We run a service company that carries spare parts, samples and tools to work sites without roads. We build and repair our own field equipment, and we need an electric heavy-lift delivery drone. It takes a loaded case, lands at the site, lets go of the case without anyone present and flies home. Crews work outdoors in rain and strong sun. They carry the aircraft on a trailer and change its batteries at the roadside without tools.

The cargo travels in our standard hard transport case, 564 × 400 × 285 mm and 4.7 kg empty. A recess 29 mm deep and 162 mm wide at its flat floor runs fore and aft across the lid. Four M6 inserts sit in that floor, 120 mm apart across the recess and 112 mm along it. Our chargers serve 12-cell lithium packs.

A person beside the aircraft must be able to cut all its motors. One broken contact in the air must not stop them. The case must not come loose in flight if the release loses power, and a person must be able to free it by hand.

| Need | Target or limit |
|---|---|
| Aircraft a year | 60 |
| Cargo in the case | 15 kg |
| Hover with full cargo, a fifth of the charge kept back | 0.2 h |
| Supply | 44.4 V nominal |
| Power in loaded hover | 13.6 kW at most |
| Mass with batteries and empty case | 60 kg |
| Full thrust over loaded weight | at least 1.6 |
| On the trailer, length × width × height | 2.8 × 2.0 × 1.5 m |
| Case's fall when released on the ground | 250 mm at most |
| Landing speed | 1 m/s |
| Hand force to free the case | 50 N at most |
| Weather protection | IP43 |
| Cost of parts and assembly | €25,000 |

# The design

**What the air and the ground ask**

I size the aircraft for 84 kg loaded, because my mass estimate stands above the 60 kg aim. Each of six rotors then hovers at 84 × 9.81 / 6 = 137 N. Full thrust is 250 N a rotor.

A landing at 1 m/s brings ½ × 84 × 1² = 42 J, or 10.5 J a foot. I estimate that the same landing pulls 1,700 N through the cargo release. That figure is still to be tested.

**Six rotors on a 2 m trailer**

The options have equal total disc area.

| Layout | Propeller | Result |
|---|---|---|
| Four rotors | 1,058 mm | one stopped rotor leaves no way to hold both level and heading |
| Eight rotors | 748 mm | 2.5 m wide over the pods as a regular ring with the same tip gap as the last layout; two more drives to buy |
| Six, equal 1,058 mm arms | 864 mm | fills the 2.0 m width; tips 194 mm apart |
| Six, four arms of 1,200 and two of 910 mm | 864 mm | 1.94 m wide; tips at least 220 mm apart |

I take the last. Opposite arms are equal, so the centre of lift stays in the middle. The star stands 17.5° off the nose. With one opposite pair stopped, four rotors still give 1,000 N against 824 N of weight. Each then needs 206 / 250 × 11 = 9 N m, above its 6.5 rated, so the time to overheating must be worked out. Control in that state must be tested.

The blades fold by hand and lie inward, so the pods set the trailer outline.

**Arms and centre frame**

Full thrust bends an arm at its outer clamp with 250 N × 0.88 m = 220 N m. A 75 × 1.2 mm carbon tube has a section modulus of 5,050 mm³, so it sees 44 MPa. The pin hole on its top raises that locally. A 50 mm tube of the same wall would be 3.5 times less stiff.

Two clamps hold each tube, with a ring bonded inside it under each clamp to take the squeeze. Taken over the 157 mm clear between them, the shear is 250 × 880 / 157 = 1,400 N, which a 7.94 mm web carries at 700 / (sin 33° × 8 × 7.94) = 20 MPa in each diagonal.

The clamps and webs stand between two plates 88 mm apart. Carbon laminate 3 mm thick would weigh about 4.7 kg/m², against 6.4 for 2.28 mm of 7075. I choose 7075 for cost; its extra mass is part of the 60 kg miss, which stays open.

**Rotor and release drives**

| Axis | Needed | Available |
|---|---|---|
| Rotor | 6.0 N m in hover, 11 at full thrust | 6.5 rated, 11 peak, direct drive |
| Cargo release | 3.2 N m, 3.6 with cargo at one end | 12 rated, 18 peak, planetary gear motor |

Thrust passes through the shaft's head into the lower 6902 bearing, whose static rating is about 2 kN. At 4,400 rpm a 95 g blade, with its centre of mass taken at 0.2 m, pulls about 4 kN. Its 8 mm shoulder screw works in double shear: 4,000 / (2 × 50) = 40 MPa.

**Letting go of the case**

A winch would add mass and a line to snag, and the aircraft lands anyway. Two steel hooks under a bar on the lid are simpler.

The hook throats are cut 5° past centre, so the load draws them shut. Leaning the other way, the same throat would turn them open in a landing with 1,700 N × 7.7 mm = 13 N m, against a closing spring of 6.3 N mm × 60° = 0.4 N m. To open under the case with 18 kg in it and 100 N from the rubber pads, the hooks must overcome about 330 N × 7.7 mm = 2.5 N m, plus spring and friction.

The bar turns in ball bearings, so the hooks roll out from under it. A wide slot in the coupling lets a 92 mm hand lever open them while the motor stands: 3.6 / 0.092 = 39 N. A pin locks this lever on the ground and is pulled before flight.

Two pins in funnels stop fore-and-aft swing. Two rubber pads stop rocking.

**Standing over the case**

The case hangs 212 mm above the ground, between skid tubes 1.34 m apart. The aircraft can therefore lift straight off it.

Retracting legs would add drives. Fixed legs already fit the trailer height. Each is pinned at its root and braced by two links, and nothing slides. Hollow rubber feet take the landing.

If a foot gives 12 mm, its peak load is about 2 × 10.5 / 0.012 = 1.75 kN, or 8.5 times its standing load. At the collar's edge that bends the 58 × 1.5 mm leg tube to 1,750 × 415 / 3,670 = 198 MPa. The feet's real travel therefore matters and must be tested. Landing on two feet could double the stress, so the tube's wall must be worked out for that.

**Power and leads**

Two 40 Ah packs hold 2 × 40 × 44.4 = 3.55 kWh. They ride on a drawer that leaves through the tail after two quarter-turn locks are opened. At 300 mm it meets two catches, which two thumbs lift.

Hover draws 13,600 / 44.4 = 306 A. Each pack has its own 250 A dock contacts and 35 mm² leads to a 400 A contactor. Copper bus plates feed six 150 A controllers. Two power leads and one signal lead run inside each arm, through a foam bung.

On the ground one loop through the stop button, arming plug, master switch and stop receiver holds the contactor. In flight a second loop holds it too, so one broken contact in either loop cannot drop the aircraft. The stop button stands on the roof among the turning blades, and the second loop bypasses it. The stop receiver therefore comes with a hand sender, which the crew carries beside the aircraft and which opens both loops.

Each pack must also get its own contactor, switched by both loops, and each side's pack, contacts and leads must carry the whole hover current until landing. Near empty, at about 3.3 V a cell, that is 13,600 / (12 × 3.3) = 343 A. The second contactor's place, its joint to the bus plates, and packs, contacts and leads for that current have still to be worked out. The model that follows lacks all this, which holds up its release.

**Sixty aircraft a year**

| Pieces | Material | Process and what it asks |
|---|---|---|
| Plates, webs, links | 7075 | laser-cut; flat shapes, edge threads tapped in a jig |
| Clamps, leg brackets, case carrier | 6061 | milled from plate |
| Release box | 6061 | sawn square tube, then milled |
| Pods, leg collars | A356 | investment cast; stock on fits |
| Motor bases and bells | 6061 | turned, then milled |
| Hooks, carrier bar | 420 stainless | laser-cut or turned, hardened |
| Canopy, tub | ASA | vacuum-formed; sloping sides |
| Pod and boom caps | ASA | injection-moulded; draft |
| Vents, covers, ankles | PA12 | powder-printed; no tools |
| Feet | EPDM | compression-moulded |

Carbon tubes, blades, motor kits, controllers, packs, avionics and the case are bought.

**Building and servicing**

The lower plate takes clamps, webs, leg brackets, contactor and bus. The upper plate closes the frame and the side bands follow. Finished arms slide in and are clamped. Keel plate, tub and release come next.

The legs cure bolted to the airframe, which is their jig. Avionics, canopy, battery drawer, propellers and case finish the build. Lifting the canopy gives access to the avionics and arm clamps.

**Check against the brief**

| Target | Verdict |
|---|---|
| 60 a year | the processes suit it, and the only large tools form the two shells; assembly hours and suppliers' capacity are still to be worked out |
| 15 kg cargo | the 140 mm carrier fits the 162 mm recess and its inserts; 1,700 N, to be tested, puts 850 N on each of the bar's bearings, about their static rating, so larger ones must be drawn |
| 0.2 h hover | 3.55 × 0.8 / 13.6 = 0.21 h; to be tested |
| 44.4 V | met: 12 × 3.7 V, which suits the 12-cell chargers |
| 13.6 kW | shaft power 6 × 6.0 × 315 = 11.3 kW, at 83% efficiency; to be tested |
| 60 kg | missed: about 69 kg, through large packs and aluminium plates; carbon for the three frame plates would save 1.7 kg/m² on less than 1.1 m², so under 2 kg, and I ask the buyer whether 69 kg can stand |
| Thrust ratio 1.6 | 1,500 / 824 = 1.8; to be tested |
| Trailer size | met: 2.46 × 1.94 × 1.32 m, blades folded, aerial included |
| 250 mm fall | met: 212 mm |
| 1 m/s landing | to be tested |
| 50 N by hand | 39 N by calculation; to be tested |
| Case held without power | provided by hooks that the load draws shut; to be tested |
| IP43 | missed at the motors and pods: a 1 mm wire must stay out, but the motor bases have 3.2 mm air slots, the bells wide windows and the pod caps 6 mm drains; these need mesh, the 1.5 mm gap under each bell must shrink below 1 mm, and the cooling must be worked out with both; on the body, seals, meshes and drains provided; to be tested |
| Strong sun | ASA, EPDM and paint resist its light; the bare carbon tubes and blades need a UV-resistant lacquer; heat to be tested |
| Tool-free battery change | met, by exchanging the whole drawer |
| Motor cut-off, no single contact failure in flight | cut-off provided by the crew's hand sender, to be tested; single failure missed: the contactor itself is not doubled, and if one pack's dock contact breaks, the other pack's 250 A contacts must carry up to 343 A |
| €25,000 | not costed; parts and assembly must be priced before release; served by 7075 plates, formed shells and printed covers |

Three margins are thin. Hover uses 6.0 of the motors' 6.5 N m. Full thrust takes all of their 11 N m peak. Both must be tested on a hot day, and motors that overheat must give way to larger ones. The short arms' blades pass about 75 mm above the canopy's shoulder. On arms of 810 mm they would pass less than 25 mm above it, and a blade that bends down onto it could shatter near people. The blades' worst bend must be tested against the 75 mm.

design.py (build123d, millimetres) builds the pieces and their assembly, and ends with product, the parts list, where each made piece names the folder of its shop programs. Part 1 of 5:

FILE: design.py
"""Heavy-lift delivery hexacopter with a releasable cargo case."""

import functools
import math
from typing import NamedTuple

from build123d import *


# Materials, threads and stock
ALU, HARD_ALU, SHEET_ALU, PROFILE_ALU, CAST_ALU = (f"aluminium {grade}" for grade in ("6061-T6", "7075-T6", "5052-H32", "6063-T6", "A356"))
STEEL, HARD_STEEL, NYLON, LAMINATE, RUBBER = "stainless steel 303", "stainless steel 420", "PA12", "phenolic laminate", "rubber EPDM"
SPRING_STEEL, FOAM = "stainless spring steel 301", "foam"
PITCH = {3: 0.5, 4: 0.7, 5: 0.8, 6: 1, 8: 1.25}
CLEAR = {3: 3.4, 4: 4.5, 5: 5.5, 6: 6.6, 8: 9}
CLINCH = {3: (4.2, 6.3, 1.5), 4: (5.4, 7.9, 2)}  # self-clinching nuts: hole, body and height
PILOT = 2.3  # for 2.9 tapping screws in nylon
PLATE = 2.28
THIN = 1.21
SLAB = 12.7
BOND = 0.1  # glue line
EDGE = 0.4  # lead-in chamfer
GROMMET, GROMMET_L = 12, 10
WASHER = (6.4, 12, 1.6)  # ISO 7089 M6


class Bore(NamedTuple):
    """A hole from a point along a direction. A blind tapped one is drilled three pitches deeper."""
    at: tuple
    along: tuple
    d: float
    depth: float
    tap: bool = False
    blind: bool = False
    ream: bool = False
    fine: float = 0


UP, DOWN = (0, 0, 1), (0, 0, -1)
EAST, WEST, NORTH, SOUTH = (1, 0, 0), (-1, 0, 0), (0, 1, 0), (0, -1, 0)


def polar(r, angle):
    return r * math.cos(math.radians(angle)), r * math.sin(math.radians(angle))


def ring_of(r, count, first=0):
    return [polar(r, first + 360 * k / count) for k in range(count)]


def corners(x, y):
    return [(x, -y), (x, y), (-x, y), (-x, -y)]


def plan(bearing, out, across=0):
    """A point in plan. Bearings count from the nose toward +x."""
    (ux, uy), (vx, vy) = polar(out, bearing - 90), polar(across, bearing)
    return ux + vx, uy + vy


def turned(outside, inside=None, sharp=None):
    """The section of a round piece, up its outside and down its inside, with a lead-in chamfer on every square edge but the sharp one."""
    ring, points = [Vector(p) for p in outside + (inside or [(0, outside[0][1]), (0, outside[-1][1])])[::-1]], []
    for before, corner, after in zip(ring[-1:] + ring, ring, ring[1:] + ring[:1]):
        square = corner.X > 0 and (corner.X, corner.Y) != sharp and (corner - before).normalized().cross((after - corner).normalized()).Z > 0.99
        points += [corner + (end - corner).normalized() * EDGE for end in (before, after)] if square else [corner]
    return [(round(p.X, 3), round(p.Y, 3)) for p in points]


# Rotor star: six arms 60 degrees apart, opposite ones equal, so that the centre of lift is the middle of the body
STAR = -17.5
LONG_ARM, SHORT_ARM = 1200, 910  # the short arms' blades pass 75 mm above the canopy's shoulder
ARMS = [(STAR + 60 * k, SHORT_ARM if k % 3 == 2 else LONG_ARM) for k in range(6)]
SECTORS = [bearing + 30 for bearing, _ in ARMS]
ARM_Z = 853
ARM_D, ARM_WALL = 75, 1.2
ARM_START = 132
PROP_R = 432  # 34 inch propeller

# Centre frame
FRAME_GAP = 88
DECK_Z = ARM_Z - FRAME_GAP / 2  # top of the lower plate
UPPER_Z = ARM_Z + FRAME_GAP / 2
KEEL_Z = 692  # top of the keel plate
CLAMPS = (150, 320)
CLAMP_W, CLAMP_BOLT, CLAMP_SLIT, CLAMP_BORE, CLAMP_LEAD = 100, 44, 3.175, ARM_D + 0.15, 0.8
ARM_PIN = 4.2  # hole and slot in each tube for the two pin screws
# Under each clamp a ring is bonded into the tube and takes the squeeze of the clamp bolt's 3 N m; its keyway clears the pin screw
RING_R, RING_L, RING_RIM, RING_WEB, RING_BORE, RING_KEYWAY = ARM_D / 2 - ARM_WALL - BOND, 16, 1.2, 1.6, 54, (5.556, 2.6)
RING = turned([(RING_R, -RING_L / 2), (RING_R, RING_L / 2)],
              [(RING_R - RING_RIM, -RING_L / 2), (RING_R - RING_RIM, -RING_WEB / 2), (RING_BORE / 2, -RING_WEB / 2),
               (RING_BORE / 2, RING_WEB / 2), (RING_R - RING_RIM, RING_WEB / 2), (RING_R - RING_RIM, RING_L / 2)])
# A bung of closed-cell foam, sealed in round its rim and its three leads, shuts each tube at the pod
BUNG_D, BUNG_T, POWER_LEAD, SIGNAL_LEAD = 74, 6, (12, 20, 6.3), (0, 18, 3)  # leads: across, above the tube's axis, diameter


def edge_taps(d, places, z=0):
    """Threads in the upper (1) and lower (-1) edge of a piece that stands between the two plates."""
    return [Bore((x, s * FRAME_GAP / 2, z), (0, -s, 0), d, 11.5, tap=True, blind=True) for x, s in places]


CLAMP_EYES = [Bore((x, y, SLAB / 2), DOWN, 12, SLAB) for x, y in corners(31, 35)]
CLAMP_HOLES = [*edge_taps(5, [(-CLAMP_BOLT, 1), (-CLAMP_BOLT, -1), (CLAMP_BOLT, -1)]),
               Bore((CLAMP_BOLT, FRAME_GAP / 2, 0), SOUTH, CLEAR[5], FRAME_GAP / 2), Bore((CLAMP_BOLT, -CLAMP_SLIT / 2, 0), SOUTH, 5, 14, tap=True, blind=True),
               Bore((0, FRAME_GAP / 2, 0), SOUTH, 4, 9, tap=True)]
WEB_PAD = 17
SIDE_WEB_L, SIDE_WEB_T, SIDE_WEB_OUT, SIDE_WEB_TAPS = 210, 6.35, 296, (-98, 98)
SIDE_WEB_PAD, SIDE_WEB_BAR = 14, 7
ARM_WEB_L, ARM_WEB_T, ARM_WEB_OUT, ARM_WEB_TAPS = CLAMPS[1] - CLAMPS[0] - SLAB - 0.6, 7.94, sum(CLAMPS) / 2, (-72, -60, 60, 72)
SIDE_WEB_HOLES = edge_taps(4, [(x, s) for x in SIDE_WEB_TAPS for s in (1, -1)], SIDE_WEB_T / 2)
ARM_WEB_HOLES = edge_taps(5, [(x, s) for x in ARM_WEB_TAPS for s in (1, -1)], ARM_WEB_T / 2)
HANGERS = corners(110, 80)
HANGER_AF, HANGER_L = 12, DECK_Z - PLATE - KEEL_Z
HANGER_HOLES = [Bore((0, 0, 0), UP, 6, 14, tap=True, blind=True), Bore((0, 0, HANGER_L), DOWN, 6, 14, tap=True, blind=True)]
BELLY_POST = 40
UNIT_OUT, UNIT_HOLES = 235, corners(25, 43)  # each arm's line but the fifth takes one avionics unit
PILOT_FEET, DAMPER, DAMPER_WASHER = corners(32, 32), (8, 8), (3.2, 7, 0.5)  # washer ISO 7089 M3
BUS_FEET, BUS_POST, BUS_R, BUS_T, BUS_DECK = 88, 25, 60, 1.52, 6
BUS_TONGUE, BUS_STUD = 36, (207, 22)  # each plate runs on to its M8 terminal on the contactor
BUS_Z = BUS_POST + BUS_DECK / 2
ARM_PLUG_L = 38
SWITCH, SWITCH_OUT, SWITCH_EARS = (92, 58, 23.5), 226, 53
POLES, SWITCH_INLET, LUG_T, LUG_REACH, LUG_L = (-33, -11, 11, 33), 243, 2.5, 23, 24  # a plus and a minus lead for each pack
LUG_W, TERMINAL_WASHER = 18, (8.4, 18, 2)  # conical washer DIN 6796 M8, drawn tight
SHROUD_WALL, SHROUD_PLAY, SHROUD_FOOT, SHROUD_TOP, SHROUD_POSTS = 2, 0.5, -5, 34, [(-52, -18), (52, -18)]
BUS_SPACER = BUS_Z + BUS_DECK / 2 - SWITCH[2]
FUSES_OUT, BACKUP_OUT, RELAY_OUT, CONVERTER_EARS = (134, 150, 166, 182, 198), 186, 172, (-26, 26)

# Body: rings of (nose, diagonal, side) distances from the centre, and their height
DIAGONAL = 36
BAND = (400, 360, 520)
BAND_Z, BAND_H, BAND_BEND = 805, 96, 4
BAND_BREAK = 0.25  # on the edges of its rims and ends
SEAM = 0.6
ROOF_Z = 992
CANOPY = [(*BAND, BAND_Z + BAND_H + SEAM), (281, 285, 406, 977), (225, 230, 335, ROOF_Z)]
TUB = [(*BAND, BAND_Z - SEAM), (288, 275, 345, 672), (235, 215, 270, 648)]
BELLY_Z = TUB[-1][3]
SHELL_SHEET, SHELL_R = 2, 10
CANOPY_T, TUB_T = 1.85, 1.7  # as drawn over the tool
BAND_POST, BAND_POST_H = 12, 52
BAND_POSTS = [(-90, BAND[2], 25), (-DIAGONAL, BAND[1], -20), (DIAGONAL, BAND[1], -75), (90, BAND[2], -25)]
BAND_POST_HOLES = [Bore((0, 0, 0), UP, 4, 8, tap=True, blind=True), Bore((BAND_POST / 2, 0, ARM_Z - DECK_Z), WEST, 4, BAND_POST, tap=True)]
# The shells' rims are sealed with foam and screwed to the frame through bonded clips
RIM_SEAL, CLIP_W, CANOPY_CLIP_Z, TUB_CLIP_OUT, TUB_CLIP_TOE = 5, 16, 886, 343, 2.5
CANOPY_SEAL, CANOPY_SQUEEZE, TUB_SQUEEZE = 3.5, 1, 1.4  # each strip is drawn so far into what it presses on
CANOPY_CLIPS = [(DIAGONAL, 120), (-DIAGONAL, -120)]
TUB_CLIPS = (120, 240)  # either side of each leg
SOCKET_HOLE, SOCKET_RIM = 77, 86
NOSE_WINDOW, BAND_HOLE = (82, 44, 6), 5
ROOF_POSTS = [plan(SECTORS[k], 198) for k in (1, 2, 4, 5)]
ROOF_T = 1.52
ROOF_POST_AF, ROOF_POST_L = 10, ROOF_Z - CANOPY_T - ROOF_T - UPPER_Z - PLATE
ROOF_POST_HOLES = [Bore((0, 0, 0), UP, 4, 12, tap=True, blind=True), Bore((0, 0, ROOF_POST_L), DOWN, 4, 12, tap=True, blind=True)]

# Panels: the shell's two rings, bearing, place across and up the facet, and the window behind
PANELS = {
    "shoulder vent": (CANOPY[:2], -DIAGONAL, -12, 54, (192, 70, 6)),
    "rear shoulder vent": (CANOPY[:2], 180 - DIAGONAL, -12, 54, (192, 70, 6)),
    "arming recess": (CANOPY[:2], DIAGONAL, 14, 57, (80, 70, 15)),
    "service recess": (CANOPY[:2], DIAGONAL, 242, 57, (80, 70, 15)),
    "lamps": (CANOPY[:2], 0, 0, 71, (70, 30, 4)),
    "intake": (TUB[1::-1], DIAGONAL, 55, 66, (196, 92, 6)),
    "rear intake": (TUB[1::-1], 180 + DIAGONAL, 55, 66, (196, 92, 6)),
    "side vent": (TUB[1::-1], -DIAGONAL, -143, 79, (62, 108, 6)),
    "rear side vent": (TUB[1::-1], 180 - DIAGONAL, -143, 79, (62, 108, 6)),
    "switch panel": (TUB[1::-1], -DIAGONAL, 42, 101, (100, 66, 6)),
    "chin bay": (TUB[1::-1], 0, 0, 68, (80, 96, 4)),
}
PANEL_T, GRILLE_T = 2, 4
MESH, SHOULDER_MESH, SIDE_MESH, INTAKE_MESH = 0.5, (190, 74), (62, 112), (170, 92)  # water-repellent mesh behind each vent
RECESS_DEPTH, INTAKE_H = 16, 22
LAMP_PITCH, LAMP_BOARD, LAMP_SCREWS, LAMP_DROP = 23.5, (64, 24), [(-12, 0), (12, 0)], 8
CHIN_Y, CHIN_Z, CHIN_CEILING = -342, 697, 750
DOOR = [(106, 276), (106, 322), (87, 372), (63, 391)]  # half of the battery opening in plan
RANGE_FINDER, DRAINS = (0, 220), [(-220, 0), (220, 0)]  # in the tub's floor

# Roof fittings: place and thread
FITTINGS = {"Stub aerial": (-258, 0, 12), "Beacon": (-212, 0, 12), "Whip aerial": (-157, 0, 12), "Air probe": (0, -130, 12),
            "Mast": (115, 0, 16), "Stop button": (163, 0, 16), "Safety switch": (196, 0, 12), "Link aerial": (271, 0, 12)}
HOOD, HOOD_SCREWS = (184, 170, 93), corners(76, 69)
FAN_BORE, FAN_HOLES, FAN_LEAD = 76, corners(35.75, 35.75), -52  # 80 mm fan
MAST_TOP, MAST_BORE = 104, 8
MAST_THREAD, MAST_ENDS, MAST_FLANGE = (16, 1), (-12, MAST_TOP + 14), 74
# The mast passes the canopy and is clamped to the roof plate. A flat on each end keys plate, mast and dome base, and so the compass, to the airframe
MAST_D, MAST_SEAT, MAST_FLAT = 20, -CANOPY_T, 6.5
MAST = turned([(8, MAST_ENDS[0]), (8, MAST_SEAT), (MAST_D / 2, MAST_SEAT), (MAST_D / 2, MAST_FLANGE - 12), (13, MAST_FLANGE - 12), (13, MAST_FLANGE - 5),
               (20.5, MAST_FLANGE - 5), (20.5, MAST_FLANGE), (14, MAST_FLANGE), (14, MAST_TOP), (8, MAST_TOP), (8, MAST_ENDS[1])],
              [(MAST_BORE / 2, z) for z in MAST_ENDS])
DOME_R, DOME_Z, DOME_SKIRT = 71.5, 130, 28
COMPASS, COMPASS_X, COMPASS_Z = (16, 16, 5), 20, DOME_Z - 4

# Pod: origin on the motor's seat, +x outward
POD_DROP = 42
POD_R, POD_H, POD_WALL, POD_TOP, POD_SEAT = 84, 51, 2.5, 5, 72
NECK_D, NECK_BORE, NECK_END, NECK_STOP, NECK_RIVET = 81, ARM_D + 0.3, 165, 88, 128
NECK_BLEND = [(66, 50), (76, 43.5), (94, 40)]  # where the neck flares into the pod: distance, half width
MOTOR_BOLTS = ring_of(54, 4, 45)
MOTOR_PILOT = 40
ESC, ESC_SCREWS = (96, 56, 24), [(-56, 0), (56, 0)]
POD_WINDOWS = [(0, -50, 52, 32), (0, 50, 52, 32), (-36, 0, 22, 42), (36, 0, 22, 42)]
CAP_SCREWS = [polar(75.5, a) for a in (0, 115, -115)]
POD_HOLES = [*(Bore((x, y, 0), DOWN, CLEAR[5], POD_TOP) for x, y in MOTOR_BOLTS),
             *(Bore((x, y, 0), DOWN, 4, POD_TOP, tap=True) for x, y in ESC_SCREWS)]
POD_JIG_HOLES = [*(Bore((x, y, -POD_H), UP, 4, 10, tap=True, blind=True) for x, y in CAP_SCREWS),
                 Bore((-NECK_RIVET, 0, -POD_DROP - NECK_D / 2), UP, 4.1, 5)]
CAP_FLOOR = -84
NAV_SCREWS = ring_of(36, 6, 30)

# Motor: origin on its foot
BEARING_ID, BEARING_OD, BEARING_W = 15, 28, 7  # 6902
BEARINGS_Z = (6, 59)
BASE_R, BASE_H, BASE_FLOOR, BASE_ROOM = 71.5, 31.5, 7, 68.5
FINS, FIN_SLOT, FIN_H, FIN_ROOT = 60, 3.175, 18, 66.8  # the slots run through the wall: 2,100 mm2 of inlet under the windings
BASE_GROOVES, BASE_GROOVE = (20, 26), (3, 1.5)
TOWER_R, TOWER_TOP, STATOR_BORE, STATOR_Z, STATOR_H, STATOR_R = 19.5, BEARINGS_Z[1] + BEARING_W, 36, 38, 20, 64
# The lower bearing is pressed in and takes the thrust; the upper one slides in its seat, on a wave washer that preloads the pair
BASE_SPIGOT, BASE_NECK, BASE_SEAT, BASE_SLIDE = 2, 24, BEARING_OD - 0.02, BEARING_OD + 0.02
BASE_RECESS = (31, 17, 53)  # lightens the tower between the bearings' shoulders: diameter, from, to
WAVE_OD, WAVE_ID, WAVE_T, WAVE_H = 27.6, 23, 0.3, 1.4
WAVE_Z = BEARINGS_Z[1] - WAVE_H
BASE = turned([(MOTOR_PILOT / 2 - 0.05, -BASE_SPIGOT), (MOTOR_PILOT / 2 - 0.05, 0), (BASE_R, 0), (BASE_R, BASE_H), (TOWER_R, BASE_H),
               (TOWER_R, STATOR_Z), (STATOR_BORE / 2 - 0.02, STATOR_Z), (STATOR_BORE / 2 - 0.02, TOWER_TOP)],
              [(BASE_SEAT / 2, -BASE_SPIGOT), (BASE_SEAT / 2, BEARINGS_Z[0] + BEARING_W), (BASE_NECK / 2, BEARINGS_Z[0] + BEARING_W),
               (BASE_NECK / 2, WAVE_Z), (BASE_SLIDE / 2, WAVE_Z), (BASE_SLIDE / 2, TOWER_TOP)])
BASE_WINDOW = [(25, -13), (50, -39), (63, -14), (63, 14), (50, 39), (25, 13)]
BASE_HOLES = [Bore((x, y, 0), UP, 5, BASE_FLOOR, tap=True) for x, y in MOTOR_BOLTS]
BELL_R, BELL_Z, BELL_CEILING, BELL_TOP, MAGNET_R, MAGNET_TOP = 73.5, 33, 68, 80, 71.5, 60
HUB_R, HUB_H, HUB_EAR, BLADE_ROOT_T, BLADE_BOLT = 27, 16, (112, 26, 6), 8, 43
# Each root turns between two PTFE washers. A wave washer presses from below, so thrust bears on the solid side; it is drawn flat
BLADE_WASHER, BLADE_SPRING, BLADE_SPRING_GAP = (8.2, 22, 0.5), (8.4, 16, 0.5), 0.7  # wave washer DIN 137 M8
HUB_FORK = BLADE_ROOT_T + 2 * BLADE_WASHER[2] + BLADE_SPRING_GAP
# The shoulder is 0.3 longer than what it passes. The nut seats on it through a thick washer, which covers the thread's undercut
BLADE_PIN, BLADE_PIN_L, BLADE_EYE, NECK_WASHER, HUB_SPOTFACE = 8, 20, 8.1, (6.4, 12, 3), (14, 1)  # shoulder screw ISO 7379
HUB_SEAT, BLADE_FOLD = HUB_FORK / 2 + HUB_EAR[2] - HUB_SPOTFACE[1], 109
HUB_BORE = 15.03
HUB_BOLTS = ring_of(19.5, 4, 45)
HUB_POCKET, HUB_POCKETS = 12.5, ring_of(18, 4)  # they save weight in hub and bell
BELL = turned([(BELL_R, BELL_Z), (BELL_R, 69), (66, 72.5), (HUB_R + 3, 72.5), (HUB_R, 75.5), (HUB_R, BELL_TOP)],
              [(MAGNET_R, BELL_Z), (MAGNET_R, MAGNET_TOP), (69, MAGNET_TOP), (69, BELL_CEILING - 2), (67, BELL_CEILING), (HUB_BORE / 2, BELL_CEILING), (HUB_BORE / 2, BELL_TOP)])
BELL_WINDOWS, BELL_WINDOW = 8, [(35, -9), (62, -20), (62, 20), (35, 9)]
BELL_HOLES = [*(Bore((x, y, BELL_TOP), DOWN, 4, BELL_TOP - BELL_CEILING, tap=True) for x, y in HUB_BOLTS),
              *(Bore((x, y, BELL_TOP), DOWN, HUB_POCKET, BELL_TOP - BELL_CEILING) for x, y in HUB_POCKETS)]
BLADE_Z = BELL_TOP + HUB_H
HUB_TOP = BLADE_Z + HUB_H
PROP_THREAD, PROP_PITCH, PROP_NUT_H, PROP_NUT_R, PROP_NUT_AF = 12, 1.25, 12, 14.5, 24
SHAFT_ENDS, SHAFT_HEAD = (1, HUB_TOP + PROP_NUT_H + 0.5), 19
SHAFT_HOLLOW = Bore((0, 0, SHAFT_ENDS[0]), UP, 10, 98, blind=True)
SHAFT_KEY, SHAFT_KEY_DEPTH, SHAFT_KEY_MOUTH = 6, 6.5, 7.4  # a hexagon key ISO 2936 holds the shaft from above while the nut gets its 20 N m
SHAFT_KEY_HOLE = Bore((0, 0, SHAFT_ENDS[1]), DOWN, SHAFT_KEY, SHAFT_KEY_DEPTH + 1.5, blind=True)
SHAFT = turned([(SHAFT_HEAD / 2, SHAFT_ENDS[0]), (SHAFT_HEAD / 2, BEARINGS_Z[0]), (BEARING_ID / 2, BEARINGS_Z[0]), (BEARING_ID / 2, HUB_TOP - 5),
                (PROP_THREAD / 2, HUB_TOP - 3.5), (PROP_THREAD / 2, SHAFT_ENDS[1])])
PROP_NUT, PROP_NUT_FLANGE = turned([(PROP_NUT_R, 0), (PROP_NUT_R, PROP_NUT_H - 2), (12.8, PROP_NUT_H)]), 3.5
PROP_NUT_LOCKS = [Bore((x, y, 0), UP, 4, PROP_NUT_H, tap=True) for x, y in ring_of(10.2, 2)]
SPACER_ID, SPACER_OD, SPACER_L = 15.1, 19, BEARINGS_Z[1] - BEARINGS_Z[0] - BEARING_W
SPACER = turned(*([(d / 2, 0), (d / 2, SPACER_L)] for d in (SPACER_OD, SPACER_ID)))
# Blade stations: radius, chord, thickness, pitch angle, rise
BLADE = [(54, 22, 6.5, 0, 0), (64, 23, 6.5, 3, 0), (85, 36, 6.5, 16, -1), (115, 66, 7, 24, -3), (160, 78, 6.5, 19, -1), (220, 73, 5.5, 13, 3),
         (300, 59, 4.2, 9.5, 8), (370, 42, 3, 7.5, 13), (415, 25, 2, 6.5, 16), (PROP_R, 9, 1.2, 6, 17)]

# Legs: each stands in an upright plane square to a diagonal facet
LEG_ACROSS = 197
LEGS = [(DIAGONAL, 1), (180 - DIAGONAL, -1), (180 + DIAGONAL, 1), (-DIAGONAL, -1)]
ROOT_OUT, ROOT_Z, LEAN = 365, 712, 40
LEG_D, LEG_WALL, LEG_TOP, LEG_L = 58, 1.5, 65, 487
COLLAR_D, COLLAR_BORE, COLLAR_TOP, COLLAR_END, FORK_W, FORK_R = 65, LEG_D + 0.3, 22, 205, 29, 16
UPPER_LUG, LOWER_LUG = (50, -108), (-48, -130)  # across and along the leg
COLLAR_NICK = (-24, -6, -104, 3, 1)  # a short groove in each cheek: from and to across, place along the leg, width, depth
BOOM_Z, BOOM_SEAT, BOOM_D, BOOM_L, BOOM_FLANGE = 48, 27, 46, 205, 6  # from the root pin
BOOM_EYE, BOOM_DROP, BOOM_COLLAR_W, BOOM_COLLAR_R = 170, 40, 18, 27
BELLY_EYE = (-127, -87)
BRACKET_TOP, BRACKET_FOOT = DECK_Z - PLATE - ROOT_Z, KEEL_Z - ROOT_Z
BRACKET_TOP_SCREWS, BRACKET_FOOT_SCREWS, LUG_LEDGE = (-160, -90, -30), (-185, -100), 9
BRACKET_HOLES = [*(Bore((x, BRACKET_TOP, 0), SOUTH, 6, 13, tap=True, blind=True) for x in BRACKET_TOP_SCREWS),
                 *(Bore((x, BRACKET_FOOT, 0), NORTH, 6, 13, tap=True, blind=True) for x in BRACKET_FOOT_SCREWS),
                 Bore((BOOM_SEAT, BOOM_Z, 0), WEST, 8, 16, tap=True, blind=True)]
# Two brackets pass under an arm clamp. The other two pass under a leg web, whose post stands on the lower plate where they cross
LEG_WEBS = SECTORS[1::3]
LEG_WEB_SKEW = math.radians(LEG_WEBS[0] - DIAGONAL)
LEG_WEB_POST = round((LEG_ACROSS - SIDE_WEB_OUT * math.sin(LEG_WEB_SKEW)) / math.cos(LEG_WEB_SKEW))  # from the web's middle
PIN_HOLE = 8.1
BRACKET_PIN = Bore((0, 0, SLAB / 2), DOWN, PIN_HOLE, SLAB)
LUG_HOLES = [Bore((x, BRACKET_FOOT - PLATE - LUG_LEDGE, 0), NORTH, CLEAR[6], LUG_LEDGE) for x in BRACKET_FOOT_SCREWS]
BOOM_COLLAR_HOLES = [Bore((-SLAB / 2, -BOOM_DROP, 0), EAST, 8, SLAB, tap=True)]
COLLAR_HOLES = [Bore((0, -FORK_W / 2, 0), NORTH, PIN_HOLE, FORK_W), *(Bore((x, -SLAB / 2, z), NORTH, 8, SLAB, tap=True) for x, z in (UPPER_LUG, LOWER_LUG))]
LINK_T, LINK_W = 4.76, 19
BOOM_ROOT_L, BOOM_ROOT_BORE = 45, 36
BOOM_ROOT = turned([(25, 0), (25, BOOM_FLANGE), (BOOM_D / 2 - 2 - BOND, BOOM_FLANGE), (BOOM_D / 2 - 2 - BOND, BOOM_ROOT_L)],
                   [(CLEAR[8] / 2, 0), (CLEAR[8] / 2, BOOM_FLANGE), (BOOM_ROOT_BORE / 2, BOOM_FLANGE), (BOOM_ROOT_BORE / 2, BOOM_ROOT_L)])
BOOM_CAP_R, BOOM_CAP_SEAT, BOOM_CAP_END = 36, 21, 12
ANKLE_Z, ANKLE_SEAT, FOOT_OUT = 72, 25, 10
LEG_REACH = (ROOT_Z - ANKLE_Z) / math.cos(math.radians(LEAN))
ANKLE_OUT = ROOT_OUT + (ROOT_Z - ANKLE_Z) * math.tan(math.radians(LEAN))
# Tube, sleeve and strut are bonded into one stiff leg, and the hollow rubber feet cushion the landing
SLEEVE_D, SLEEVE_L, SLEEVE_FLOOR, SLEEVE_SPIGOT = 50, 104, 10, 55
STRUT_D, STRUT_WALL, STRUT_L, BUSH_L, BUSH_R = 30, 2, 275, 16, 24.4
STRUT_TOP, SLEEVE_END = LEG_REACH - ANKLE_SEAT - STRUT_L, LEG_TOP + LEG_L + SLEEVE_L
BUSH_Z, SPIGOT_R, SLEEVE_TOP = SLEEVE_END - STRUT_TOP - BUSH_L, LEG_D / 2 - LEG_WALL - BOND, SLEEVE_L + SLEEVE_SPIGOT
SLEEVE = turned([(SLEEVE_D / 2 - 2, 0), (SLEEVE_D / 2, 2), (SLEEVE_D / 2, SLEEVE_L - 3), (LEG_D / 2, SLEEVE_L - 3), (LEG_D / 2, SLEEVE_L), (SPIGOT_R, SLEEVE_L), (SPIGOT_R, SLEEVE_TOP)],
                [(STRUT_D / 2 + BOND, 0), (STRUT_D / 2 + BOND, SLEEVE_FLOOR), (SLEEVE_D / 2 - 1.5, SLEEVE_FLOOR), (SLEEVE_D / 2 - 1.5, BUSH_Z), (BUSH_R + BOND, BUSH_Z),
                 (BUSH_R + BOND, BUSH_Z + BUSH_L), (SPIGOT_R - 1.5, BUSH_Z + BUSH_L + 2), (SPIGOT_R - 1.5, SLEEVE_TOP)], (STRUT_D / 2 + BOND, SLEEVE_FLOOR))
BUSH_TOP = BUSH_L + 3
BUSH = turned([(BUSH_R, 0), (BUSH_R, BUSH_TOP)], [(STRUT_D / 2 + BOND, 0), (STRUT_D / 2 + BOND, BUSH_L), (STRUT_D / 2 - STRUT_WALL, BUSH_L), (STRUT_D / 2 - STRUT_WALL, BUSH_TOP)])
SKID_D, SKID_SEAT = 36, 34
SKID_X, SKID_Y = (abs(v) for v in plan(DIAGONAL, ANKLE_OUT, LEG_ACROSS))
FOOT_R, FOOT_H, FOOT_SEAT, FOOT_WEB = 64, 50, 42, 30

# Battery drawer
PACK, PAD, PACK_X, PACK_FRONT = (80, 470, 88), 2, 41, -226
RAIL_X, RAIL_W, RAIL_H, RAIL_Y, RAIL_GROOVE, RAIL_MOUTH = 89, 13, 10.5, (-236, 274), (5, 3, 2.8), 30
RAIL_SCREW_X, RAIL_SCREWS_Y = 9, (-220, 0, 220)
RAIL_L, RAIL_MIDDLE = RAIL_Y[1] - RAIL_Y[0], sum(RAIL_Y) / 2
DOCK, PLUG, DOCK_EARS = (88, 28, 30), (88, 36, 26), 52
DOCK_PIN, DOCK_PACKER, DOCK_GAP, PLUG_GAP = (8, 16), 3.42, 1, 3  # the packer sets both halves on one axis; only their contacts meet, and the packs stand clear
PLUG_Y = PACK_FRONT - PLUG_GAP - PLUG[1] / 2
DOCK_Y = PLUG_Y - PLUG[1] / 2 - DOCK_GAP - DOCK[1] / 2
TRAY_HALF, TRAY_Y, TRAY_Z = RAIL_X + RAIL_GROOVE[0] - 0.5, (PLUG_Y - PLUG[1] / 2 + 0.5, RAIL_Y[1]), KEEL_Z + RAIL_GROOVE[1]
TRAY_TOP = TRAY_Z + PLATE
STRAPS_Y, STRAP, STRAP_X = (-180, -80, 100, 200), (25, 1.2), PACK_X + PACK[0] / 2
KEEL_BAR = (256, 278)  # the two locks' tongues turn down in front of it
NICHE, NICHE_Y, NICHE_WALL, HANDLE = (80, 783), 276, 3, (328, 748, 20)
DOOR_TOP, DOOR_FOOT, DOOR_SCREWS = 799, 6, [(x, 265) for x in (-70, -14, 14, 70)]
LOCKS_X, LOCK_Z, LOCK_D, LOCK_SPINDLE, LOCK_SQUARE, TONGUE = (48, -48), 717, 19, 12, 8, (29, 16, 3)
LOCK_Y = NICHE_Y + NICHE_WALL
LOCK_L = LOCK_Y - KEEL_BAR[0]
# Each pack bears on a bulkhead. Going in, that runs onto a shock absorber and comes to rest on a stop block
BULKHEAD_T, BULKHEAD_X, BULKHEAD_H, BULKHEAD_SCREWS = 9.53, (55, RAIL_X - 1), 22, (62, 81)
HOME_Y, BUFFER_Z = PACK_FRONT - BULKHEAD_T, KEEL_Z + 19
STOP_X, STOP_BLOCK, STOP_SCREWS, ABSORBER_L = 74.5, (25, 28, 7.94), (-7.5, 7.5), 36
BULKHEAD_HOLES = [Bore((x, 0, 0), NORTH, 4, 9, tap=True, blind=True) for x in BULKHEAD_SCREWS]
STOP_HOLES = [*(Bore((x, 0, 0), NORTH, 4, 9, tap=True, blind=True) for x in STOP_SCREWS), Bore((0, BUFFER_Z - KEEL_Z, STOP_BLOCK[2] / 2), DOWN, 8, STOP_BLOCK[2], tap=True, fine=1)]
# Coming out, each bulkhead's ear meets the rubber nose of a catch that lies on the rail. A thumb on each tail lifts them, to take the drawer right out
DRAWER_TRAVEL, CATCH_Y, CATCH_Z, CATCH_T, CATCH_TOP, CATCH_TAIL, CATCH_LIFT = 300, 261, KEEL_Z + 36, 6.35, 5, 45, 8
CATCH_BUFFER, CATCH_BUSH, CATCH_SCREWS, CATCH_STOP_Y = (15, 15), (5.3, 8, 7, 12, 1), (-12, 0), -13
CATCH_NOSE, CATCH_FOOT = PACK_FRONT + DRAWER_TRAVEL + CATCH_BUFFER[1] - CATCH_Y, KEEL_Z + RAIL_H - CATCH_Z  # from the pivot
CATCH_STOP = (CATCH_STOP_Y, (CATCH_TOP + 3.5) / math.cos(math.radians(CATCH_LIFT)) - CATCH_STOP_Y * math.tan(math.radians(CATCH_LIFT)))  # an M4 screw's head
CATCH_HOLES = [Bore((0, 0, CATCH_T / 2), DOWN, CATCH_BUSH[1] + 0.2, CATCH_T), Bore((CATCH_NOSE, BUFFER_Z - CATCH_Z, 0), EAST, 4, 11.5, tap=True, blind=True)]
CATCH_POST_HOLES = [Bore((0, 0, CATCH_T / 2), DOWN, 5, CATCH_T, tap=True), Bore((*CATCH_STOP, CATCH_T / 2), DOWN, 4, CATCH_T, tap=True),
                    *(Bore((y, CATCH_FOOT, 0), NORTH, 4, 9, tap=True, blind=True) for y in CATCH_SCREWS)]

# Cargo release: origin on the hook shaft
ISOLATOR_H, ISOLATOR_CUSHION, MOUNT_T = 20, 8.5, 4.76  # the plate lies on each isolator's thicker end
BOX, BOX_WALL, BOX_L = 100, 4, 150
ISOLATOR_Z = KEEL_Z - PLATE - BELLY_POST - WASHER[2] - ISOLATOR_H  # a washer in each of the tub's holes keeps the plastic out of the bolts' grip
MOUNT_Z = ISOLATOR_Z + ISOLATOR_CUSHION
RELEASE_Z = MOUNT_Z - BOX / 2
HOOK_SHAFT, HOOK_SHAFT_X, HOOK_T, HOOK_HUB, HOOK_SWING = 14, (-88, 54), 6.35, 15, 60
HOOK_X = BOX / 2 - BOX_WALL - 1.4 - HOOK_T / 2
HOOK_SLOT, HOOK_STOP, HOOK_PIN = 13.5, 7, 3  # the shut hooks lie against the ends of their slots
HOOK_LOCK, HOOK_TIP, HOOK_HEEL = 5, -12, (24, -117)
BAR_D, BAR_DROP = 12, 88
# The motor's cross pin drives the shaft's slotted head; the slot is so wide that the hooks can swing right open without it
COUPLING_X, COUPLING_D, COUPLING_PIN, COUPLING_SLOT, COUPLING_TURN, ADAPTER_L, ADAPTER_R = -84, 32, (5, 35), (20.6, 8), 30.5, 48, 30
# Hand release: 40 N in the eye of a lever on the shaft opens the hooks, with or without power
# On the ground a safety pin on the red lanyard locks that lever to the box; it goes in only when the hooks are right shut
LEVER_X, LEVER_T, LEVER_ANGLE, LEVER_R, LEVER_W, LEVER_EYE, LEVER_ROOM = -57, 6.35, 162, 92, 12, (22, 32), 0.8
SAFETY_PIN, SAFETY_AT, SAFETY_RING, SAFETY_PULL, CORD_D = (5, 15, 6), polar(50, LEVER_ANGLE), (22, 1.5, 17.5), 25, 5  # pin: diameter, grip, tip
LEVER_NOTCH = LEVER_T / 2 + LEVER_ROOM - LEVER_X - BOX / 2
LEVER_HOLES = [Bore((0, 0, LEVER_T / 2), DOWN, HOOK_SHAFT, LEVER_T, ream=True), Bore((0, HOOK_HUB, 0), SOUTH, HOOK_PIN, 2 * HOOK_HUB),
               Bore((*SAFETY_AT, LEVER_T / 2), DOWN, SAFETY_PIN[0] + 0.5, LEVER_T)]
# A brace under the box presses a rubber pad on the lid each side of the well, so the case can't rock on the hooks
BRACE_Y, BRACE_T, BRACE_SCREWS, SWAY_X, SWAY_PAD = -6, 6.35, (-28, 28), 130, (25, 35)
BRACE_HOLES = [Bore((x, 0, BRACE_T), DOWN, CLEAR[d], BRACE_T) for d, places in ((4, BRACE_SCREWS), (6, (-SWAY_X, SWAY_X))) for x in places]
# Closing spring: 6.3 N mm a degree, wound up by 60 degrees when the hooks are shut
SPRING_WIRE, SPRING_R, SPRING_PITCH, SPRING_WRAP, SPRING_WIND, SPRING_LEG, SPRING_KNEE, SPRING_TOE = 2, 9.5, 2.2, 7 * 360 + 45, 60, 23, 3, 5.5
SPRING_L = SPRING_PITCH * SPRING_WRAP / 360
SPRING_X, SPRING_TOP = HOOK_X - HOOK_T / 2 - SPRING_KNEE - SPRING_L, BOX / 2 - 0.5
SPRING_EYE = tuple(a + b for a, b in zip(polar(SPRING_R, 180 + SPRING_WRAP), polar(SPRING_LEG + SPRING_KNEE, 270 + SPRING_WRAP)))
BOX_BOLTS, LOCATORS, COVER_SCREWS = corners(30, 35), (-58, 58), corners(22, 68)
MOUNT_HOLES = [Bore((x, y, MOUNT_T), DOWN, CLEAR[4], MOUNT_T) for x, y in BOX_BOLTS]
ADAPTER_BOLTS, GEAR_BOLTS, DRIVER_BOLTS = [polar(25.5, a) for a in (45, 135, 250)], ring_of(17.5, 4, 45), [(-30, -6), (30, -6)]
SENSOR_AT, WIRE_AT = (5, -32), ADAPTER_BOLTS[0]  # the hook's edge leaves the sensor after 5 degrees, before it lets go of the bar
BOX_HOLES = [Bore((-BOX / 2, 0, 0), EAST, 16, BOX, ream=True),
             *(Bore((x, y, BOX / 2), DOWN, 4, BOX_WALL, tap=True) for x, y in BOX_BOLTS),
             *(Bore((0, y, BOX / 2), DOWN, GROMMET + 0.5, BOX_WALL) for y in LOCATORS),
             Bore((SPRING_X, -SPRING_R, BOX / 2), DOWN, SPRING_WIRE + 0.2, BOX_WALL),
             *(Bore((0, y, -BOX / 2), UP, CLEAR[6], BOX_WALL) for y in LOCATORS),
             *(Bore((x, y, -BOX / 2), UP, CLEAR[3], BOX_WALL) for x, y in COVER_SCREWS),
             *(Bore((x, BRACE_Y, -BOX / 2), UP, 4, BOX_WALL, tap=True) for x in BRACE_SCREWS),
             Bore((-BOX / 2, *SAFETY_AT), EAST, SAFETY_PIN[0] + 0.2, BOX_WALL),
             *(Bore((-BOX / 2, y, z), EAST, CLEAR[4], BOX_WALL) for y, z in ADAPTER_BOLTS),
             *(Bore((BOX / 2, y, z), WEST, 4, BOX_WALL, tap=True) for y, z in DRIVER_BOLTS),
             Bore((BOX / 2, *SENSOR_AT), WEST, 8, BOX_WALL, tap=True, fine=1), *(Bore((BOX / 2, y, z), WEST, GROMMET, BOX_WALL) for y, z in ADAPTER_BOLTS)]
HOOK_HOLES = [Bore((0, 0, HOOK_T), DOWN, HOOK_SHAFT, HOOK_T, ream=True), Bore((-HOOK_HUB, 0, HOOK_T / 2), EAST, HOOK_PIN, 2 * HOOK_HUB),
              Bore((*SPRING_EYE, HOOK_T), DOWN, SPRING_WIRE + 0.2, HOOK_T)]
HOOK_SHAFT_HOLES = [Bore((-HOOK_SHAFT / 2, 0, LEVER_X), EAST, HOOK_PIN, HOOK_SHAFT),
                    *(Bore((0, -HOOK_SHAFT / 2, x), NORTH, HOOK_PIN, HOOK_SHAFT) for x in (-HOOK_X, HOOK_X))]
ADAPTER_FLOOR = ADAPTER_L - 4
ADAPTER = turned([(ADAPTER_R, 0), (ADAPTER_R, ADAPTER_L)], [(21.5, 0), (21.5, ADAPTER_FLOOR), (12.55, ADAPTER_FLOOR), (12.55, ADAPTER_L)])
ADAPTER_HOLES = [*(Bore((-z, -y, 0), UP, 4, 8, tap=True, blind=True) for y, z in ADAPTER_BOLTS),
                 *(Bore((x, y, ADAPTER_L), DOWN, CLEAR[4], 4) for x, y in GEAR_BOLTS),
                 Bore((0, ADAPTER_R, -COUPLING_X - BOX / 2), SOUTH, 6, 13),
                 *(Bore((s * ADAPTER_R, 0, 20), (-s, 0, 0), 4, 13, tap=True) for s in (-1, 1))]
DRIVER_BOX, DRIVER_Z = (175, 84, 80), -6
DRIVER_BOARD, DRIVER_BOARD_HOLES, DRIVER_BOARD_X, CONVERTER_X = (70, 56), corners(30, 23), 58, 132
POWER_BOARD, POWER_INLET = (90, 98), (38, 0)
POWER_PLUGS = {name: (-39, y) for name, y in (("Companion computer", -22), ("Radio", -11), ("Fan", 0), ("Beacon", 11), ("Satellite receiver", 24), ("Flight controller", 35))}
RELEASE_PLUGS = {"supply": (29, -10), "motor": (4, 22), "sensor": (-30, 9), "command": (-30, -7), "button": (13, -23), **{f"lamp {k + 1}": (10 * k - 17, -23) for k in range(3)}}
LAMP_PLUG = (0, -7.5)
UNITS = {"Flight controller": (84, 52, 22), "Companion computer": (76, 74, 40), "CAN hub": (62, 74, 22), "Radio": (66, 74, 30), "Satellite receiver": (62, 74, 22),
         "Stop receiver": (62, 74, 22), "Backup converter": (44, 40, 22), "Release converter": (58, 40, 24), "Hold relay": (28, 40, 20)}

# Case: origin on the floor under its middle
CASE, CASE_BOTTOM, CASE_SEAM, CASE_TOP, CASE_WELL = (564, 400), 212, 433, 495, 466
CASE_WALL, CASE_R, CASE_RIM, CASE_BELT = 5, 28, 6, 267
CASE_PANELS, CASE_PANEL_FOOT, CASE_SINK = [(0, 20, 423), (60.5, 55, 423), (121.5, 33, 423), (175, 38, 366)], 279, 3  # middle, width, top
CORNER_PANEL, CORNER_RIDGE = (232, 291, 406), (256, 6)  # from across, foot, top; from across, height
LATCH_X, LATCH_W, LATCH_Z, LATCH_OUT, GUARD = 175, 38, 452, 9, 24.5
KEEPER, KEEPER_Z = 14, CASE_SEAM - 5  # stands out beyond the latch's pin
LATCHES = [(0, CASE[1] / 2, -LATCH_X), (0, CASE[1] / 2, LATCH_X), (90, CASE[0] / 2, -125), (-90, CASE[0] / 2, 125)]
CASE_HINGE_Y = CASE[1] / 2 + 14
# Carrier, hooks and pins bridge the gap between the release and the lid
CARRIER, CARRIER_BASE, CARRIER_H, CARRIER_LUG, CARRIER_BOLTS = (70, 72), 4, 45, (9, 30), corners(60, 56)
CARRIER_RIB_L, CARRIER_RIB_H = 96, 10  # a rib under each lug carries its load to the bolts
BAR_Z = RELEASE_Z - BAR_DROP - CASE_WELL
BAR_BEARING, BAR_FLANGE = (10, 19, 5), (21, 1)  # F6800
BAR_END = CARRIER[0] + BAR_FLANGE[1] + 0.5
BAR_SHOULDER = CARRIER[0] + BAR_FLANGE[1] - BAR_BEARING[2] - 0.05
LOCATOR_D, LOCATOR_LIFT = 16, 2  # the case can rise so far before the pins' tips meet the carrier
LOCATOR_L = RELEASE_Z - BOX / 2 - CASE_WELL - CARRIER_BASE - LOCATOR_LIFT
LOCATOR = turned([(2, -LOCATOR_L), (LOCATOR_D / 2, LOCATOR_D / 2 - 2 - LOCATOR_L), (LOCATOR_D / 2, 0)])
FUNNEL_MOUTH, FUNNEL_BORE, FUNNEL_H, FUNNEL_FOOT, FUNNEL_SCREWS = 38, LOCATOR_D + 0.6, 34, 4.5, (-27, 27)
CARRIER_HOLES = [*(Bore((x, y, CARRIER_BASE), DOWN, CLEAR[6], CARRIER_BASE) for x, y in CARRIER_BOLTS),
                 *(Bore((x, y, CARRIER_BASE), DOWN, 4, CARRIER_BASE, tap=True) for y in LOCATORS for x in FUNNEL_SCREWS)]
CARRIER_SEATS = Bore((CARRIER[0], 0, BAR_Z), WEST, BAR_BEARING[1] - 0.01, 2 * CARRIER[0], ream=True)  # in line through both lugs


# Sketch and feature helpers

def outline(points, radius=0):
    """A face from its corners; a third number is that corner's radius."""
    if sum(a[0] * b[1] - b[0] * a[1] for a, b in zip(points, [*points[1:], points[0]])) < 0:
        points = points[::-1]
    face = Face(Wire.make_polygon([p[:2] for p in points]))
    radii = {p[:2]: p[2] if len(p) > 2 else radius for p in points}
    for r in set(radii.values()) - {0}:
        face = face.fillet_2d(r, [v for v in face.vertices() if any(q == r and math.dist(p, (v.X, v.Y)) < 1e-6 for p, q in radii.items())])
    return face


def section(points, radius=0):
    """Half of a round piece, from (radius, height) corners."""
    return Plane.XZ * outline(points, radius)


def solid_section(points):
    return section([(0, points[0][1]), *points, (0, points[-1][1])])


def both_sides(points):
    return [*points, *((-p[0], *p[1:]) for p in points[::-1])]


def rod(d, z0, z1, mode=Mode.ADD):
    with Locations((0, 0, (z0 + z1) / 2)):
        Cylinder(d / 2, abs(z1 - z0), mode=mode)


def block(x0, x1, y0, y1, z0, z1, mode=Mode.ADD):
    with Locations(((x0 + x1) / 2, (y0 + y1) / 2, (z0 + z1) / 2)):
        Box(abs(x1 - x0), abs(y1 - y0), abs(z1 - z0), mode=mode)


def drill(holes):
    """Holes of one size are cut together."""
    for size, hole in {hole[2:]: hole for hole in holes}.items():
        profile = [(hole.d / 2, -0.5), (hole.d / 2, hole.depth)]
        if hole.blind and hole.tap:
            profile += [((hole.d - PITCH[hole.d]) / 2, hole.depth + extra) for extra in (0, 3 * PITCH[hole.d])]
        point = profile[-1][1] + 0.6 * profile[-1][0] * hole.blind
        with Locations(*(Plane(other.at, z_dir=other.along) for other in holes if other[2:] == size)):
            add(Solid.revolve(section([(0, -0.5), *profile, (0, point)]), 360, Axis.Z), mode=Mode.SUBTRACT)


def radial(bearing, out=0, across=0, z=0):
    """A frame with +x pointing outward on that bearing."""
    return Rot(0, 0, bearing - 90) * Pos(out, across, z)


def octagon(nose, diagonal, side):
    s, c = math.sin(math.radians(DIAGONAL)), math.cos(math.radians(DIAGONAL))
    x, y = (diagonal - nose * c) / s, (diagonal - side * s) / c
    return both_sides([(x, -nose), (side, -y), (side, y), (x, nose)])


def facet(name):
    """The plane of a panel: on the shell's skin, +z outward, +y up the slope."""
    (low, high), bearing, across, up, _ = PANELS[name]
    k = 1 if bearing else 0
    slope = Vector(*plan(bearing, high[k] - low[k]), high[3] - low[3]).normalized()
    x = Vector(*polar(1, bearing))
    return Plane(Vector(*plan(bearing, low[k], across), low[3]) + slope * up, x, x.cross(slope))


def on_leg(across, along):
    """A point of the leg, in the leg's upright plane, from the root pin."""
    (ax, ay), (bx, by) = polar(across, LEAN), polar(along, LEAN + 90)
    return ax + bx, ay + by


UPPER_LINK = (on_leg(*UPPER_LUG), (BOOM_EYE, BOOM_Z - BOOM_DROP))
LOWER_LINK = (BELLY_EYE, on_leg(*LOWER_LUG))


# Centre frame

def star_windows(short_end=298, first_from=216):
    """Lightening windows and cable ways that both centre plates share."""
    ends = {LONG_ARM: 298, SHORT_ARM: short_end}
    starts = [first_from] + [216] * 5
    return [*(outline([plan(b, out, t) for out, t in ((174, -28), (ends[reach], -28), (ends[reach], 28), (174, 28))], 12) for b, reach in ARMS),
            *(outline([plan(b, out, s * (98 - (282 - out) * math.tan(math.pi / 6))) for out, s in ((start, -1), (282, -1), (282, 1), (start, 1))], 10) for b, start in zip(SECTORS, starts))]


CLAMP_BOLTS = [plan(b, out, CLAMP_BOLT) for b, _ in ARMS for out in CLAMPS]

PLATE_SCREWS = [plan(b, out, -CLAMP_BOLT) for b, _ in ARMS for out in (*CLAMPS, *(ARM_WEB_OUT + x for x in ARM_WEB_TAPS))]
SIDE_WEB_SCREWS = [plan(b, SIDE_WEB_OUT, t) for b in SECTORS for t in SIDE_WEB_TAPS]
PIN_SCREWS = [plan(b, out) for out in CLAMPS for b, _ in ARMS]
UNIT_SCREWS = [*(plan(b, UNIT_OUT + out, t) for b, _ in (*ARMS[:4], ARMS[5]) for out, t in UNIT_HOLES[::2]),
               *(plan(b, out, t) for b, out in ((SECTORS[3], BACKUP_OUT), (SECTORS[4], RELAY_OUT)) for t in CONVERTER_EARS)]
BOARD_POSTS = [plan(ARMS[4][0], UNIT_OUT + out, t) for out, t in UNIT_HOLES]
UPPER_PLATE_HOLES = [Bore((x, y, PLATE), DOWN, CLINCH[3][0], PLATE) for x, y in PILOT_FEET + UNIT_SCREWS + BOARD_POSTS]
BUS_SCREWS = [plan(b, BUS_FEET) for b in SECTORS[1::2]]
SWITCH_SCREWS = [plan(SECTORS[0], SWITCH_OUT, t) for t in (-SWITCH_EARS, SWITCH_EARS)]
SHROUD_SCREWS = [plan(SECTORS[0], SWITCH_OUT - y, x) for x, y in SHROUD_POSTS]
LOWER_PLATE_HOLES = [Bore((x, y, PLATE), DOWN, CLINCH[4][0], PLATE) for x, y in BUS_SCREWS + SWITCH_SCREWS]
BAND_POST_PLACES = [(b + turn, out - THIN - BAND_POST / 2, t) for turn in (0, 180) for b, out, t in BAND_POSTS]
TUB_SCREWS = [plan(b, TUB_CLIP_OUT, hand * t) for b, hand in LEGS for t in TUB_CLIPS]
RAIL_SCREWS = [(s * (RAIL_X + RAIL_SCREW_X), RAIL_MIDDLE + y) for s in (1, -1) for y in RAIL_SCREWS_Y]
KEEL_HOLES = [Bore((x, DOCK_Y, PLATE), DOWN, CLINCH[4][0], PLATE) for x in (-DOCK_EARS, DOCK_EARS)]
PLUG_SCREWS = [(x, PLUG_Y) for x in (-DOCK_EARS, DOCK_EARS)]
TRAY_HOLES = [Bore((x, y, PLATE), DOWN, CLINCH[4][0], PLATE) for x, y in PLUG_SCREWS + DOOR_SCREWS]
BULKHEAD_FEET = [(s * x, HOME_Y + BULKHEAD_T / 2) for s in (1, -1) for x in BULKHEAD_SCREWS]
STOP_FEET = [(s * STOP_X + x, HOME_Y - STOP_BLOCK[2] / 2) for s in (1, -1) for x in STOP_SCREWS]
CATCH_FEET = [(s * (RAIL_X + RAIL_SCREW_X), CATCH_Y + y) for s in (1, -1) for y in CATCH_SCREWS]
RAIL_HOLES = [*(Bore((RAIL_SCREW_X, y, 0), UP, 4, RAIL_H, tap=True) for y in RAIL_SCREWS_Y),
              *(Bore((RAIL_SCREW_X, s * (CATCH_Y + y - RAIL_MIDDLE), 0), UP, CLEAR[4], RAIL_H) for s in (1, -1) for y in CATCH_SCREWS)]  # at both ends: one rail serves either side


def leg_points(outs):
    return [plan(b, ROOT_OUT + out, hand * LEG_ACROSS) for b, hand in LEGS for out in outs]


def holes_at(points, d):
    with Locations(*points):
        Circle(d / 2, mode=Mode.SUBTRACT)


def make_upper_plate():
    with BuildPart() as plate:
        with BuildSketch():
            add(outline([plan(b, CLAMPS[1] + 14, t) for b, _ in ARMS for t in (-40, 40)], 10))
            with Locations(*(radial(b, CLAMPS[1]) for b, _ in ARMS)):
                RectangleRounded(28, CLAMP_W + 8, 6)
            add(star_windows(), mode=Mode.SUBTRACT)
            holes_at([plan(b, 102) for b, _ in ARMS], 72)  # hand holes over the arm plugs
            holes_at([(0, 0)], 50)
            holes_at(CLAMP_BOLTS + PLATE_SCREWS, CLEAR[5])
            holes_at(ROOF_POSTS + PIN_SCREWS + SIDE_WEB_SCREWS, CLEAR[4])
        extrude(amount=PLATE)
        drill(UPPER_PLATE_HOLES)
    return plate.part


def make_lower_plate():
    side = [(348, -90), (376, -135), (495, -50), (495, 50), (376, 135), (348, 90)]
    nose = [(-30, -324), (100, -306), (52, -374), (-30, -374)]
    rim = [(-DIAGONAL, [(284, -172), (334, -172), (334, 0), (319, 0)]), (DIAGONAL, [(308, 106), (334, 106), (334, 176), (256, 176)])]
    with BuildPart() as plate:
        with BuildSketch():
            add(outline(octagon(*(d - THIN - 0.6 for d in BAND)), 8))
            add(star_windows(262, SWITCH_OUT + SWITCH[1] / 2 - 1), mode=Mode.SUBTRACT)
            add([outline([(s * x, s * y) for x, y in window], 8) for window in (side, nose) for s in (1, -1)], mode=Mode.SUBTRACT)
            with Locations(*(radial(b, ROOT_OUT + sum(BRACKET_TOP_SCREWS[:2]) / 2, hand * LEG_ACROSS) for b, hand in LEGS)):  # lands for the leg brackets
                SlotCenterToCenter(BRACKET_TOP_SCREWS[1] - BRACKET_TOP_SCREWS[0], 30)
            add([outline([plan(b + turn, *corner) for corner in window], 6) for b, window in rim for turn in (0, 180)], mode=Mode.SUBTRACT)
            holes_at([(0, 0)], 140)
            holes_at([plan(b, 108) for b, _ in ARMS], 50)
            holes_at([plan(b, 183) for b in SECTORS[1:]], 44)
            holes_at(CLAMP_BOLTS + PLATE_SCREWS, CLEAR[5])
            holes_at(TUB_SCREWS + SHROUD_SCREWS, CLEAR[3])
            holes_at(HANGERS + leg_points(BRACKET_TOP_SCREWS), CLEAR[6])
            holes_at([plan(*place) for place in BAND_POST_PLACES] + SIDE_WEB_SCREWS, CLEAR[4])
        extrude(amount=PLATE)
        drill(LOWER_PLATE_HOLES)
    return plate.part


def make_keel_plate():
    """Carries the battery drawer and ties the feet of the four leg brackets together."""
    with BuildPart() as plate:
        with BuildSketch():
            add(outline(both_sides([(62, DOCK_Y - DOCK[1] / 2), (105, -244), (105, -146), (160, -104), (328, -112), (328, 112), (160, 104), (105, 146), (105, 264), (94, KEEL_BAR[1])]), 10))
            for s in (1, -1):
                add(outline([(s * x, y) for x, y in ((126, -62), (262, -80), (232, 0), (262, 80), (126, 62))], 10), mode=Mode.SUBTRACT)
                add(outline([(s * x, y) for x, y in ((282, 0), (312, -50), (312, 50))], 6), mode=Mode.SUBTRACT)
            add([outline(both_sides([(82, y0), (82, y1)]), 14) for y0, y1 in ((PACK_FRONT - 2, -91), (-69, 69), (91, KEEL_BAR[0]))], mode=Mode.SUBTRACT)
            holes_at(HANGERS + leg_points(BRACKET_FOOT_SCREWS), CLEAR[6])
            holes_at(RAIL_SCREWS + STOP_FEET + CATCH_FEET, CLEAR[4])
        extrude(amount=PLATE)
        drill(KEEL_HOLES)
    return plate.part


def cross_brace(length, pad, bar, knot=0):
    """Two diagonals, each bar high, that meet at the knot, with a pad at each corner for the screws from both plates."""
    x, y = length / 2 - pad, FRAME_GAP / 2 - WEB_PAD
    quarter = [(x, y, 1.5), (length / 2, y, 1.5), (length / 2, FRAME_GAP / 2, 1), (x, FRAME_GAP / 2, 1), (x, y + bar, 2)]
    right, left = ([*((u, -v, r) for u, v, r in quarter[::-1]), (at + bar / 2 * (x - at) / (y + bar / 2), 0, 2), *quarter, (at, bar / 2, 6)] for at in (knot, -knot))
    return outline(right + [(-u, -v, r) for u, v, r in left])


def side_web_face():
    return cross_brace(SIDE_WEB_L, SIDE_WEB_PAD, SIDE_WEB_BAR)


def make_side_web():
    with BuildPart() as web:
        extrude(side_web_face(), SIDE_WEB_T, UP)
        drill(SIDE_WEB_HOLES)
    return web.part


def leg_web_face():
    with BuildSketch() as face:
        add(cross_brace(SIDE_WEB_L, SIDE_WEB_PAD, SIDE_WEB_BAR, LEG_WEB_POST))
        with Locations((LEG_WEB_POST, 0)):
            Rectangle(SIDE_WEB_BAR, FRAME_GAP / 2, align=(Align.CENTER, Align.MAX))
        fillet([v for v in face.vertices() if abs(abs(v.X - LEG_WEB_POST) - SIDE_WEB_BAR / 2) < 0.01 and v.Y > -FRAME_GAP / 4], 3)
    return face.face()


def make_leg_web():
    """A side web with a post under its knot, which takes a leg's landing load off the lower plate and leads it to the arm clamps on either side."""
    with BuildPart() as web:
        extrude(leg_web_face(), SIDE_WEB_T, UP)
        drill(SIDE_WEB_HOLES)
    return web.part


def arm_web_face():
    return cross_brace(ARM_WEB_L, 25, 9)


def make_arm_web():
    """Stands between an arm's two clamps, on their solid side, and carries the 1,400 N of shear that full thrust sets up there."""
    with BuildPart() as web:
        extrude(arm_web_face(), ARM_WEB_T, UP)
        drill(ARM_WEB_HOLES)
    return web.part


def clamp_face():
    with BuildSketch() as face:
        RectangleRounded(CLAMP_W, FRAME_GAP, 3)
        Circle(CLAMP_BORE / 2, mode=Mode.SUBTRACT)
    return face.face()


def make_arm_clamp():
    """A slit collar for the 75 mm tube; one screw from above draws the slit shut."""
    with BuildPart() as clamp:
        extrude(clamp_face(), SLAB / 2, both=True)
        chamfer(clamp.edges().group_by(Axis.Z)[-1], CLAMP_LEAD)
        block(0, CLAMP_W, -CLAMP_SLIT / 2, CLAMP_SLIT / 2, -SLAB, SLAB, Mode.SUBTRACT)
        drill(CLAMP_EYES + CLAMP_HOLES)
    return clamp.part


def hexagon_post(across_flats, length, holes):
    with BuildPart() as post:
        with BuildSketch():
            RegularPolygon(across_flats / 2, 6, major_radius=False)
        extrude(amount=length)
        drill(holes)
    return post.part


def make_hanger():
    return hexagon_post(HANGER_AF, HANGER_L, HANGER_HOLES)


def make_roof_post():
    return hexagon_post(ROOF_POST_AF, ROOF_POST_L, ROOF_POST_HOLES)


def make_band_post():
    with BuildPart() as post:
        with BuildSketch():
            Rectangle(BAND_POST, BAND_POST)
        extrude(amount=BAND_POST_H)
        drill(BAND_POST_HOLES)
    return post.part


RAIL_PROFILE = [(0, 0), (RAIL_W, 0), (RAIL_W, RAIL_H), (2.5, RAIL_H), (0, 8), (0, sum(RAIL_GROOVE[1:])), (RAIL_GROOVE[0], sum(RAIL_GROOVE[1:])), RAIL_GROOVE[:2], (0, RAIL_GROOVE[1])]


def rail_mouths():
    """The groove flares to the rail's whole height at both ends, and so leads the tray in."""
    floor, ceiling, start, end = RAIL_GROOVE[1] - 0.3, sum(RAIL_GROOVE[1:]) + 0.3, RAIL_L / 2 - RAIL_MOUTH, RAIL_L / 2 + 5
    return [Plane.YZ * outline([(s * start, floor, 1.6), (s * end, -0.1, 0), (s * end, RAIL_H + 3, 0), (s * start, ceiling, 1.6)]) for s in (1, -1)]


def make_drawer_rail():
    with BuildPart() as rail:
        extrude(Plane.XZ * outline(RAIL_PROFILE), RAIL_L / 2, both=True)
        for mouth in rail_mouths():
            extrude(mouth, RAIL_GROOVE[0], EAST, mode=Mode.SUBTRACT)
        drill(RAIL_HOLES)
    return rail.part
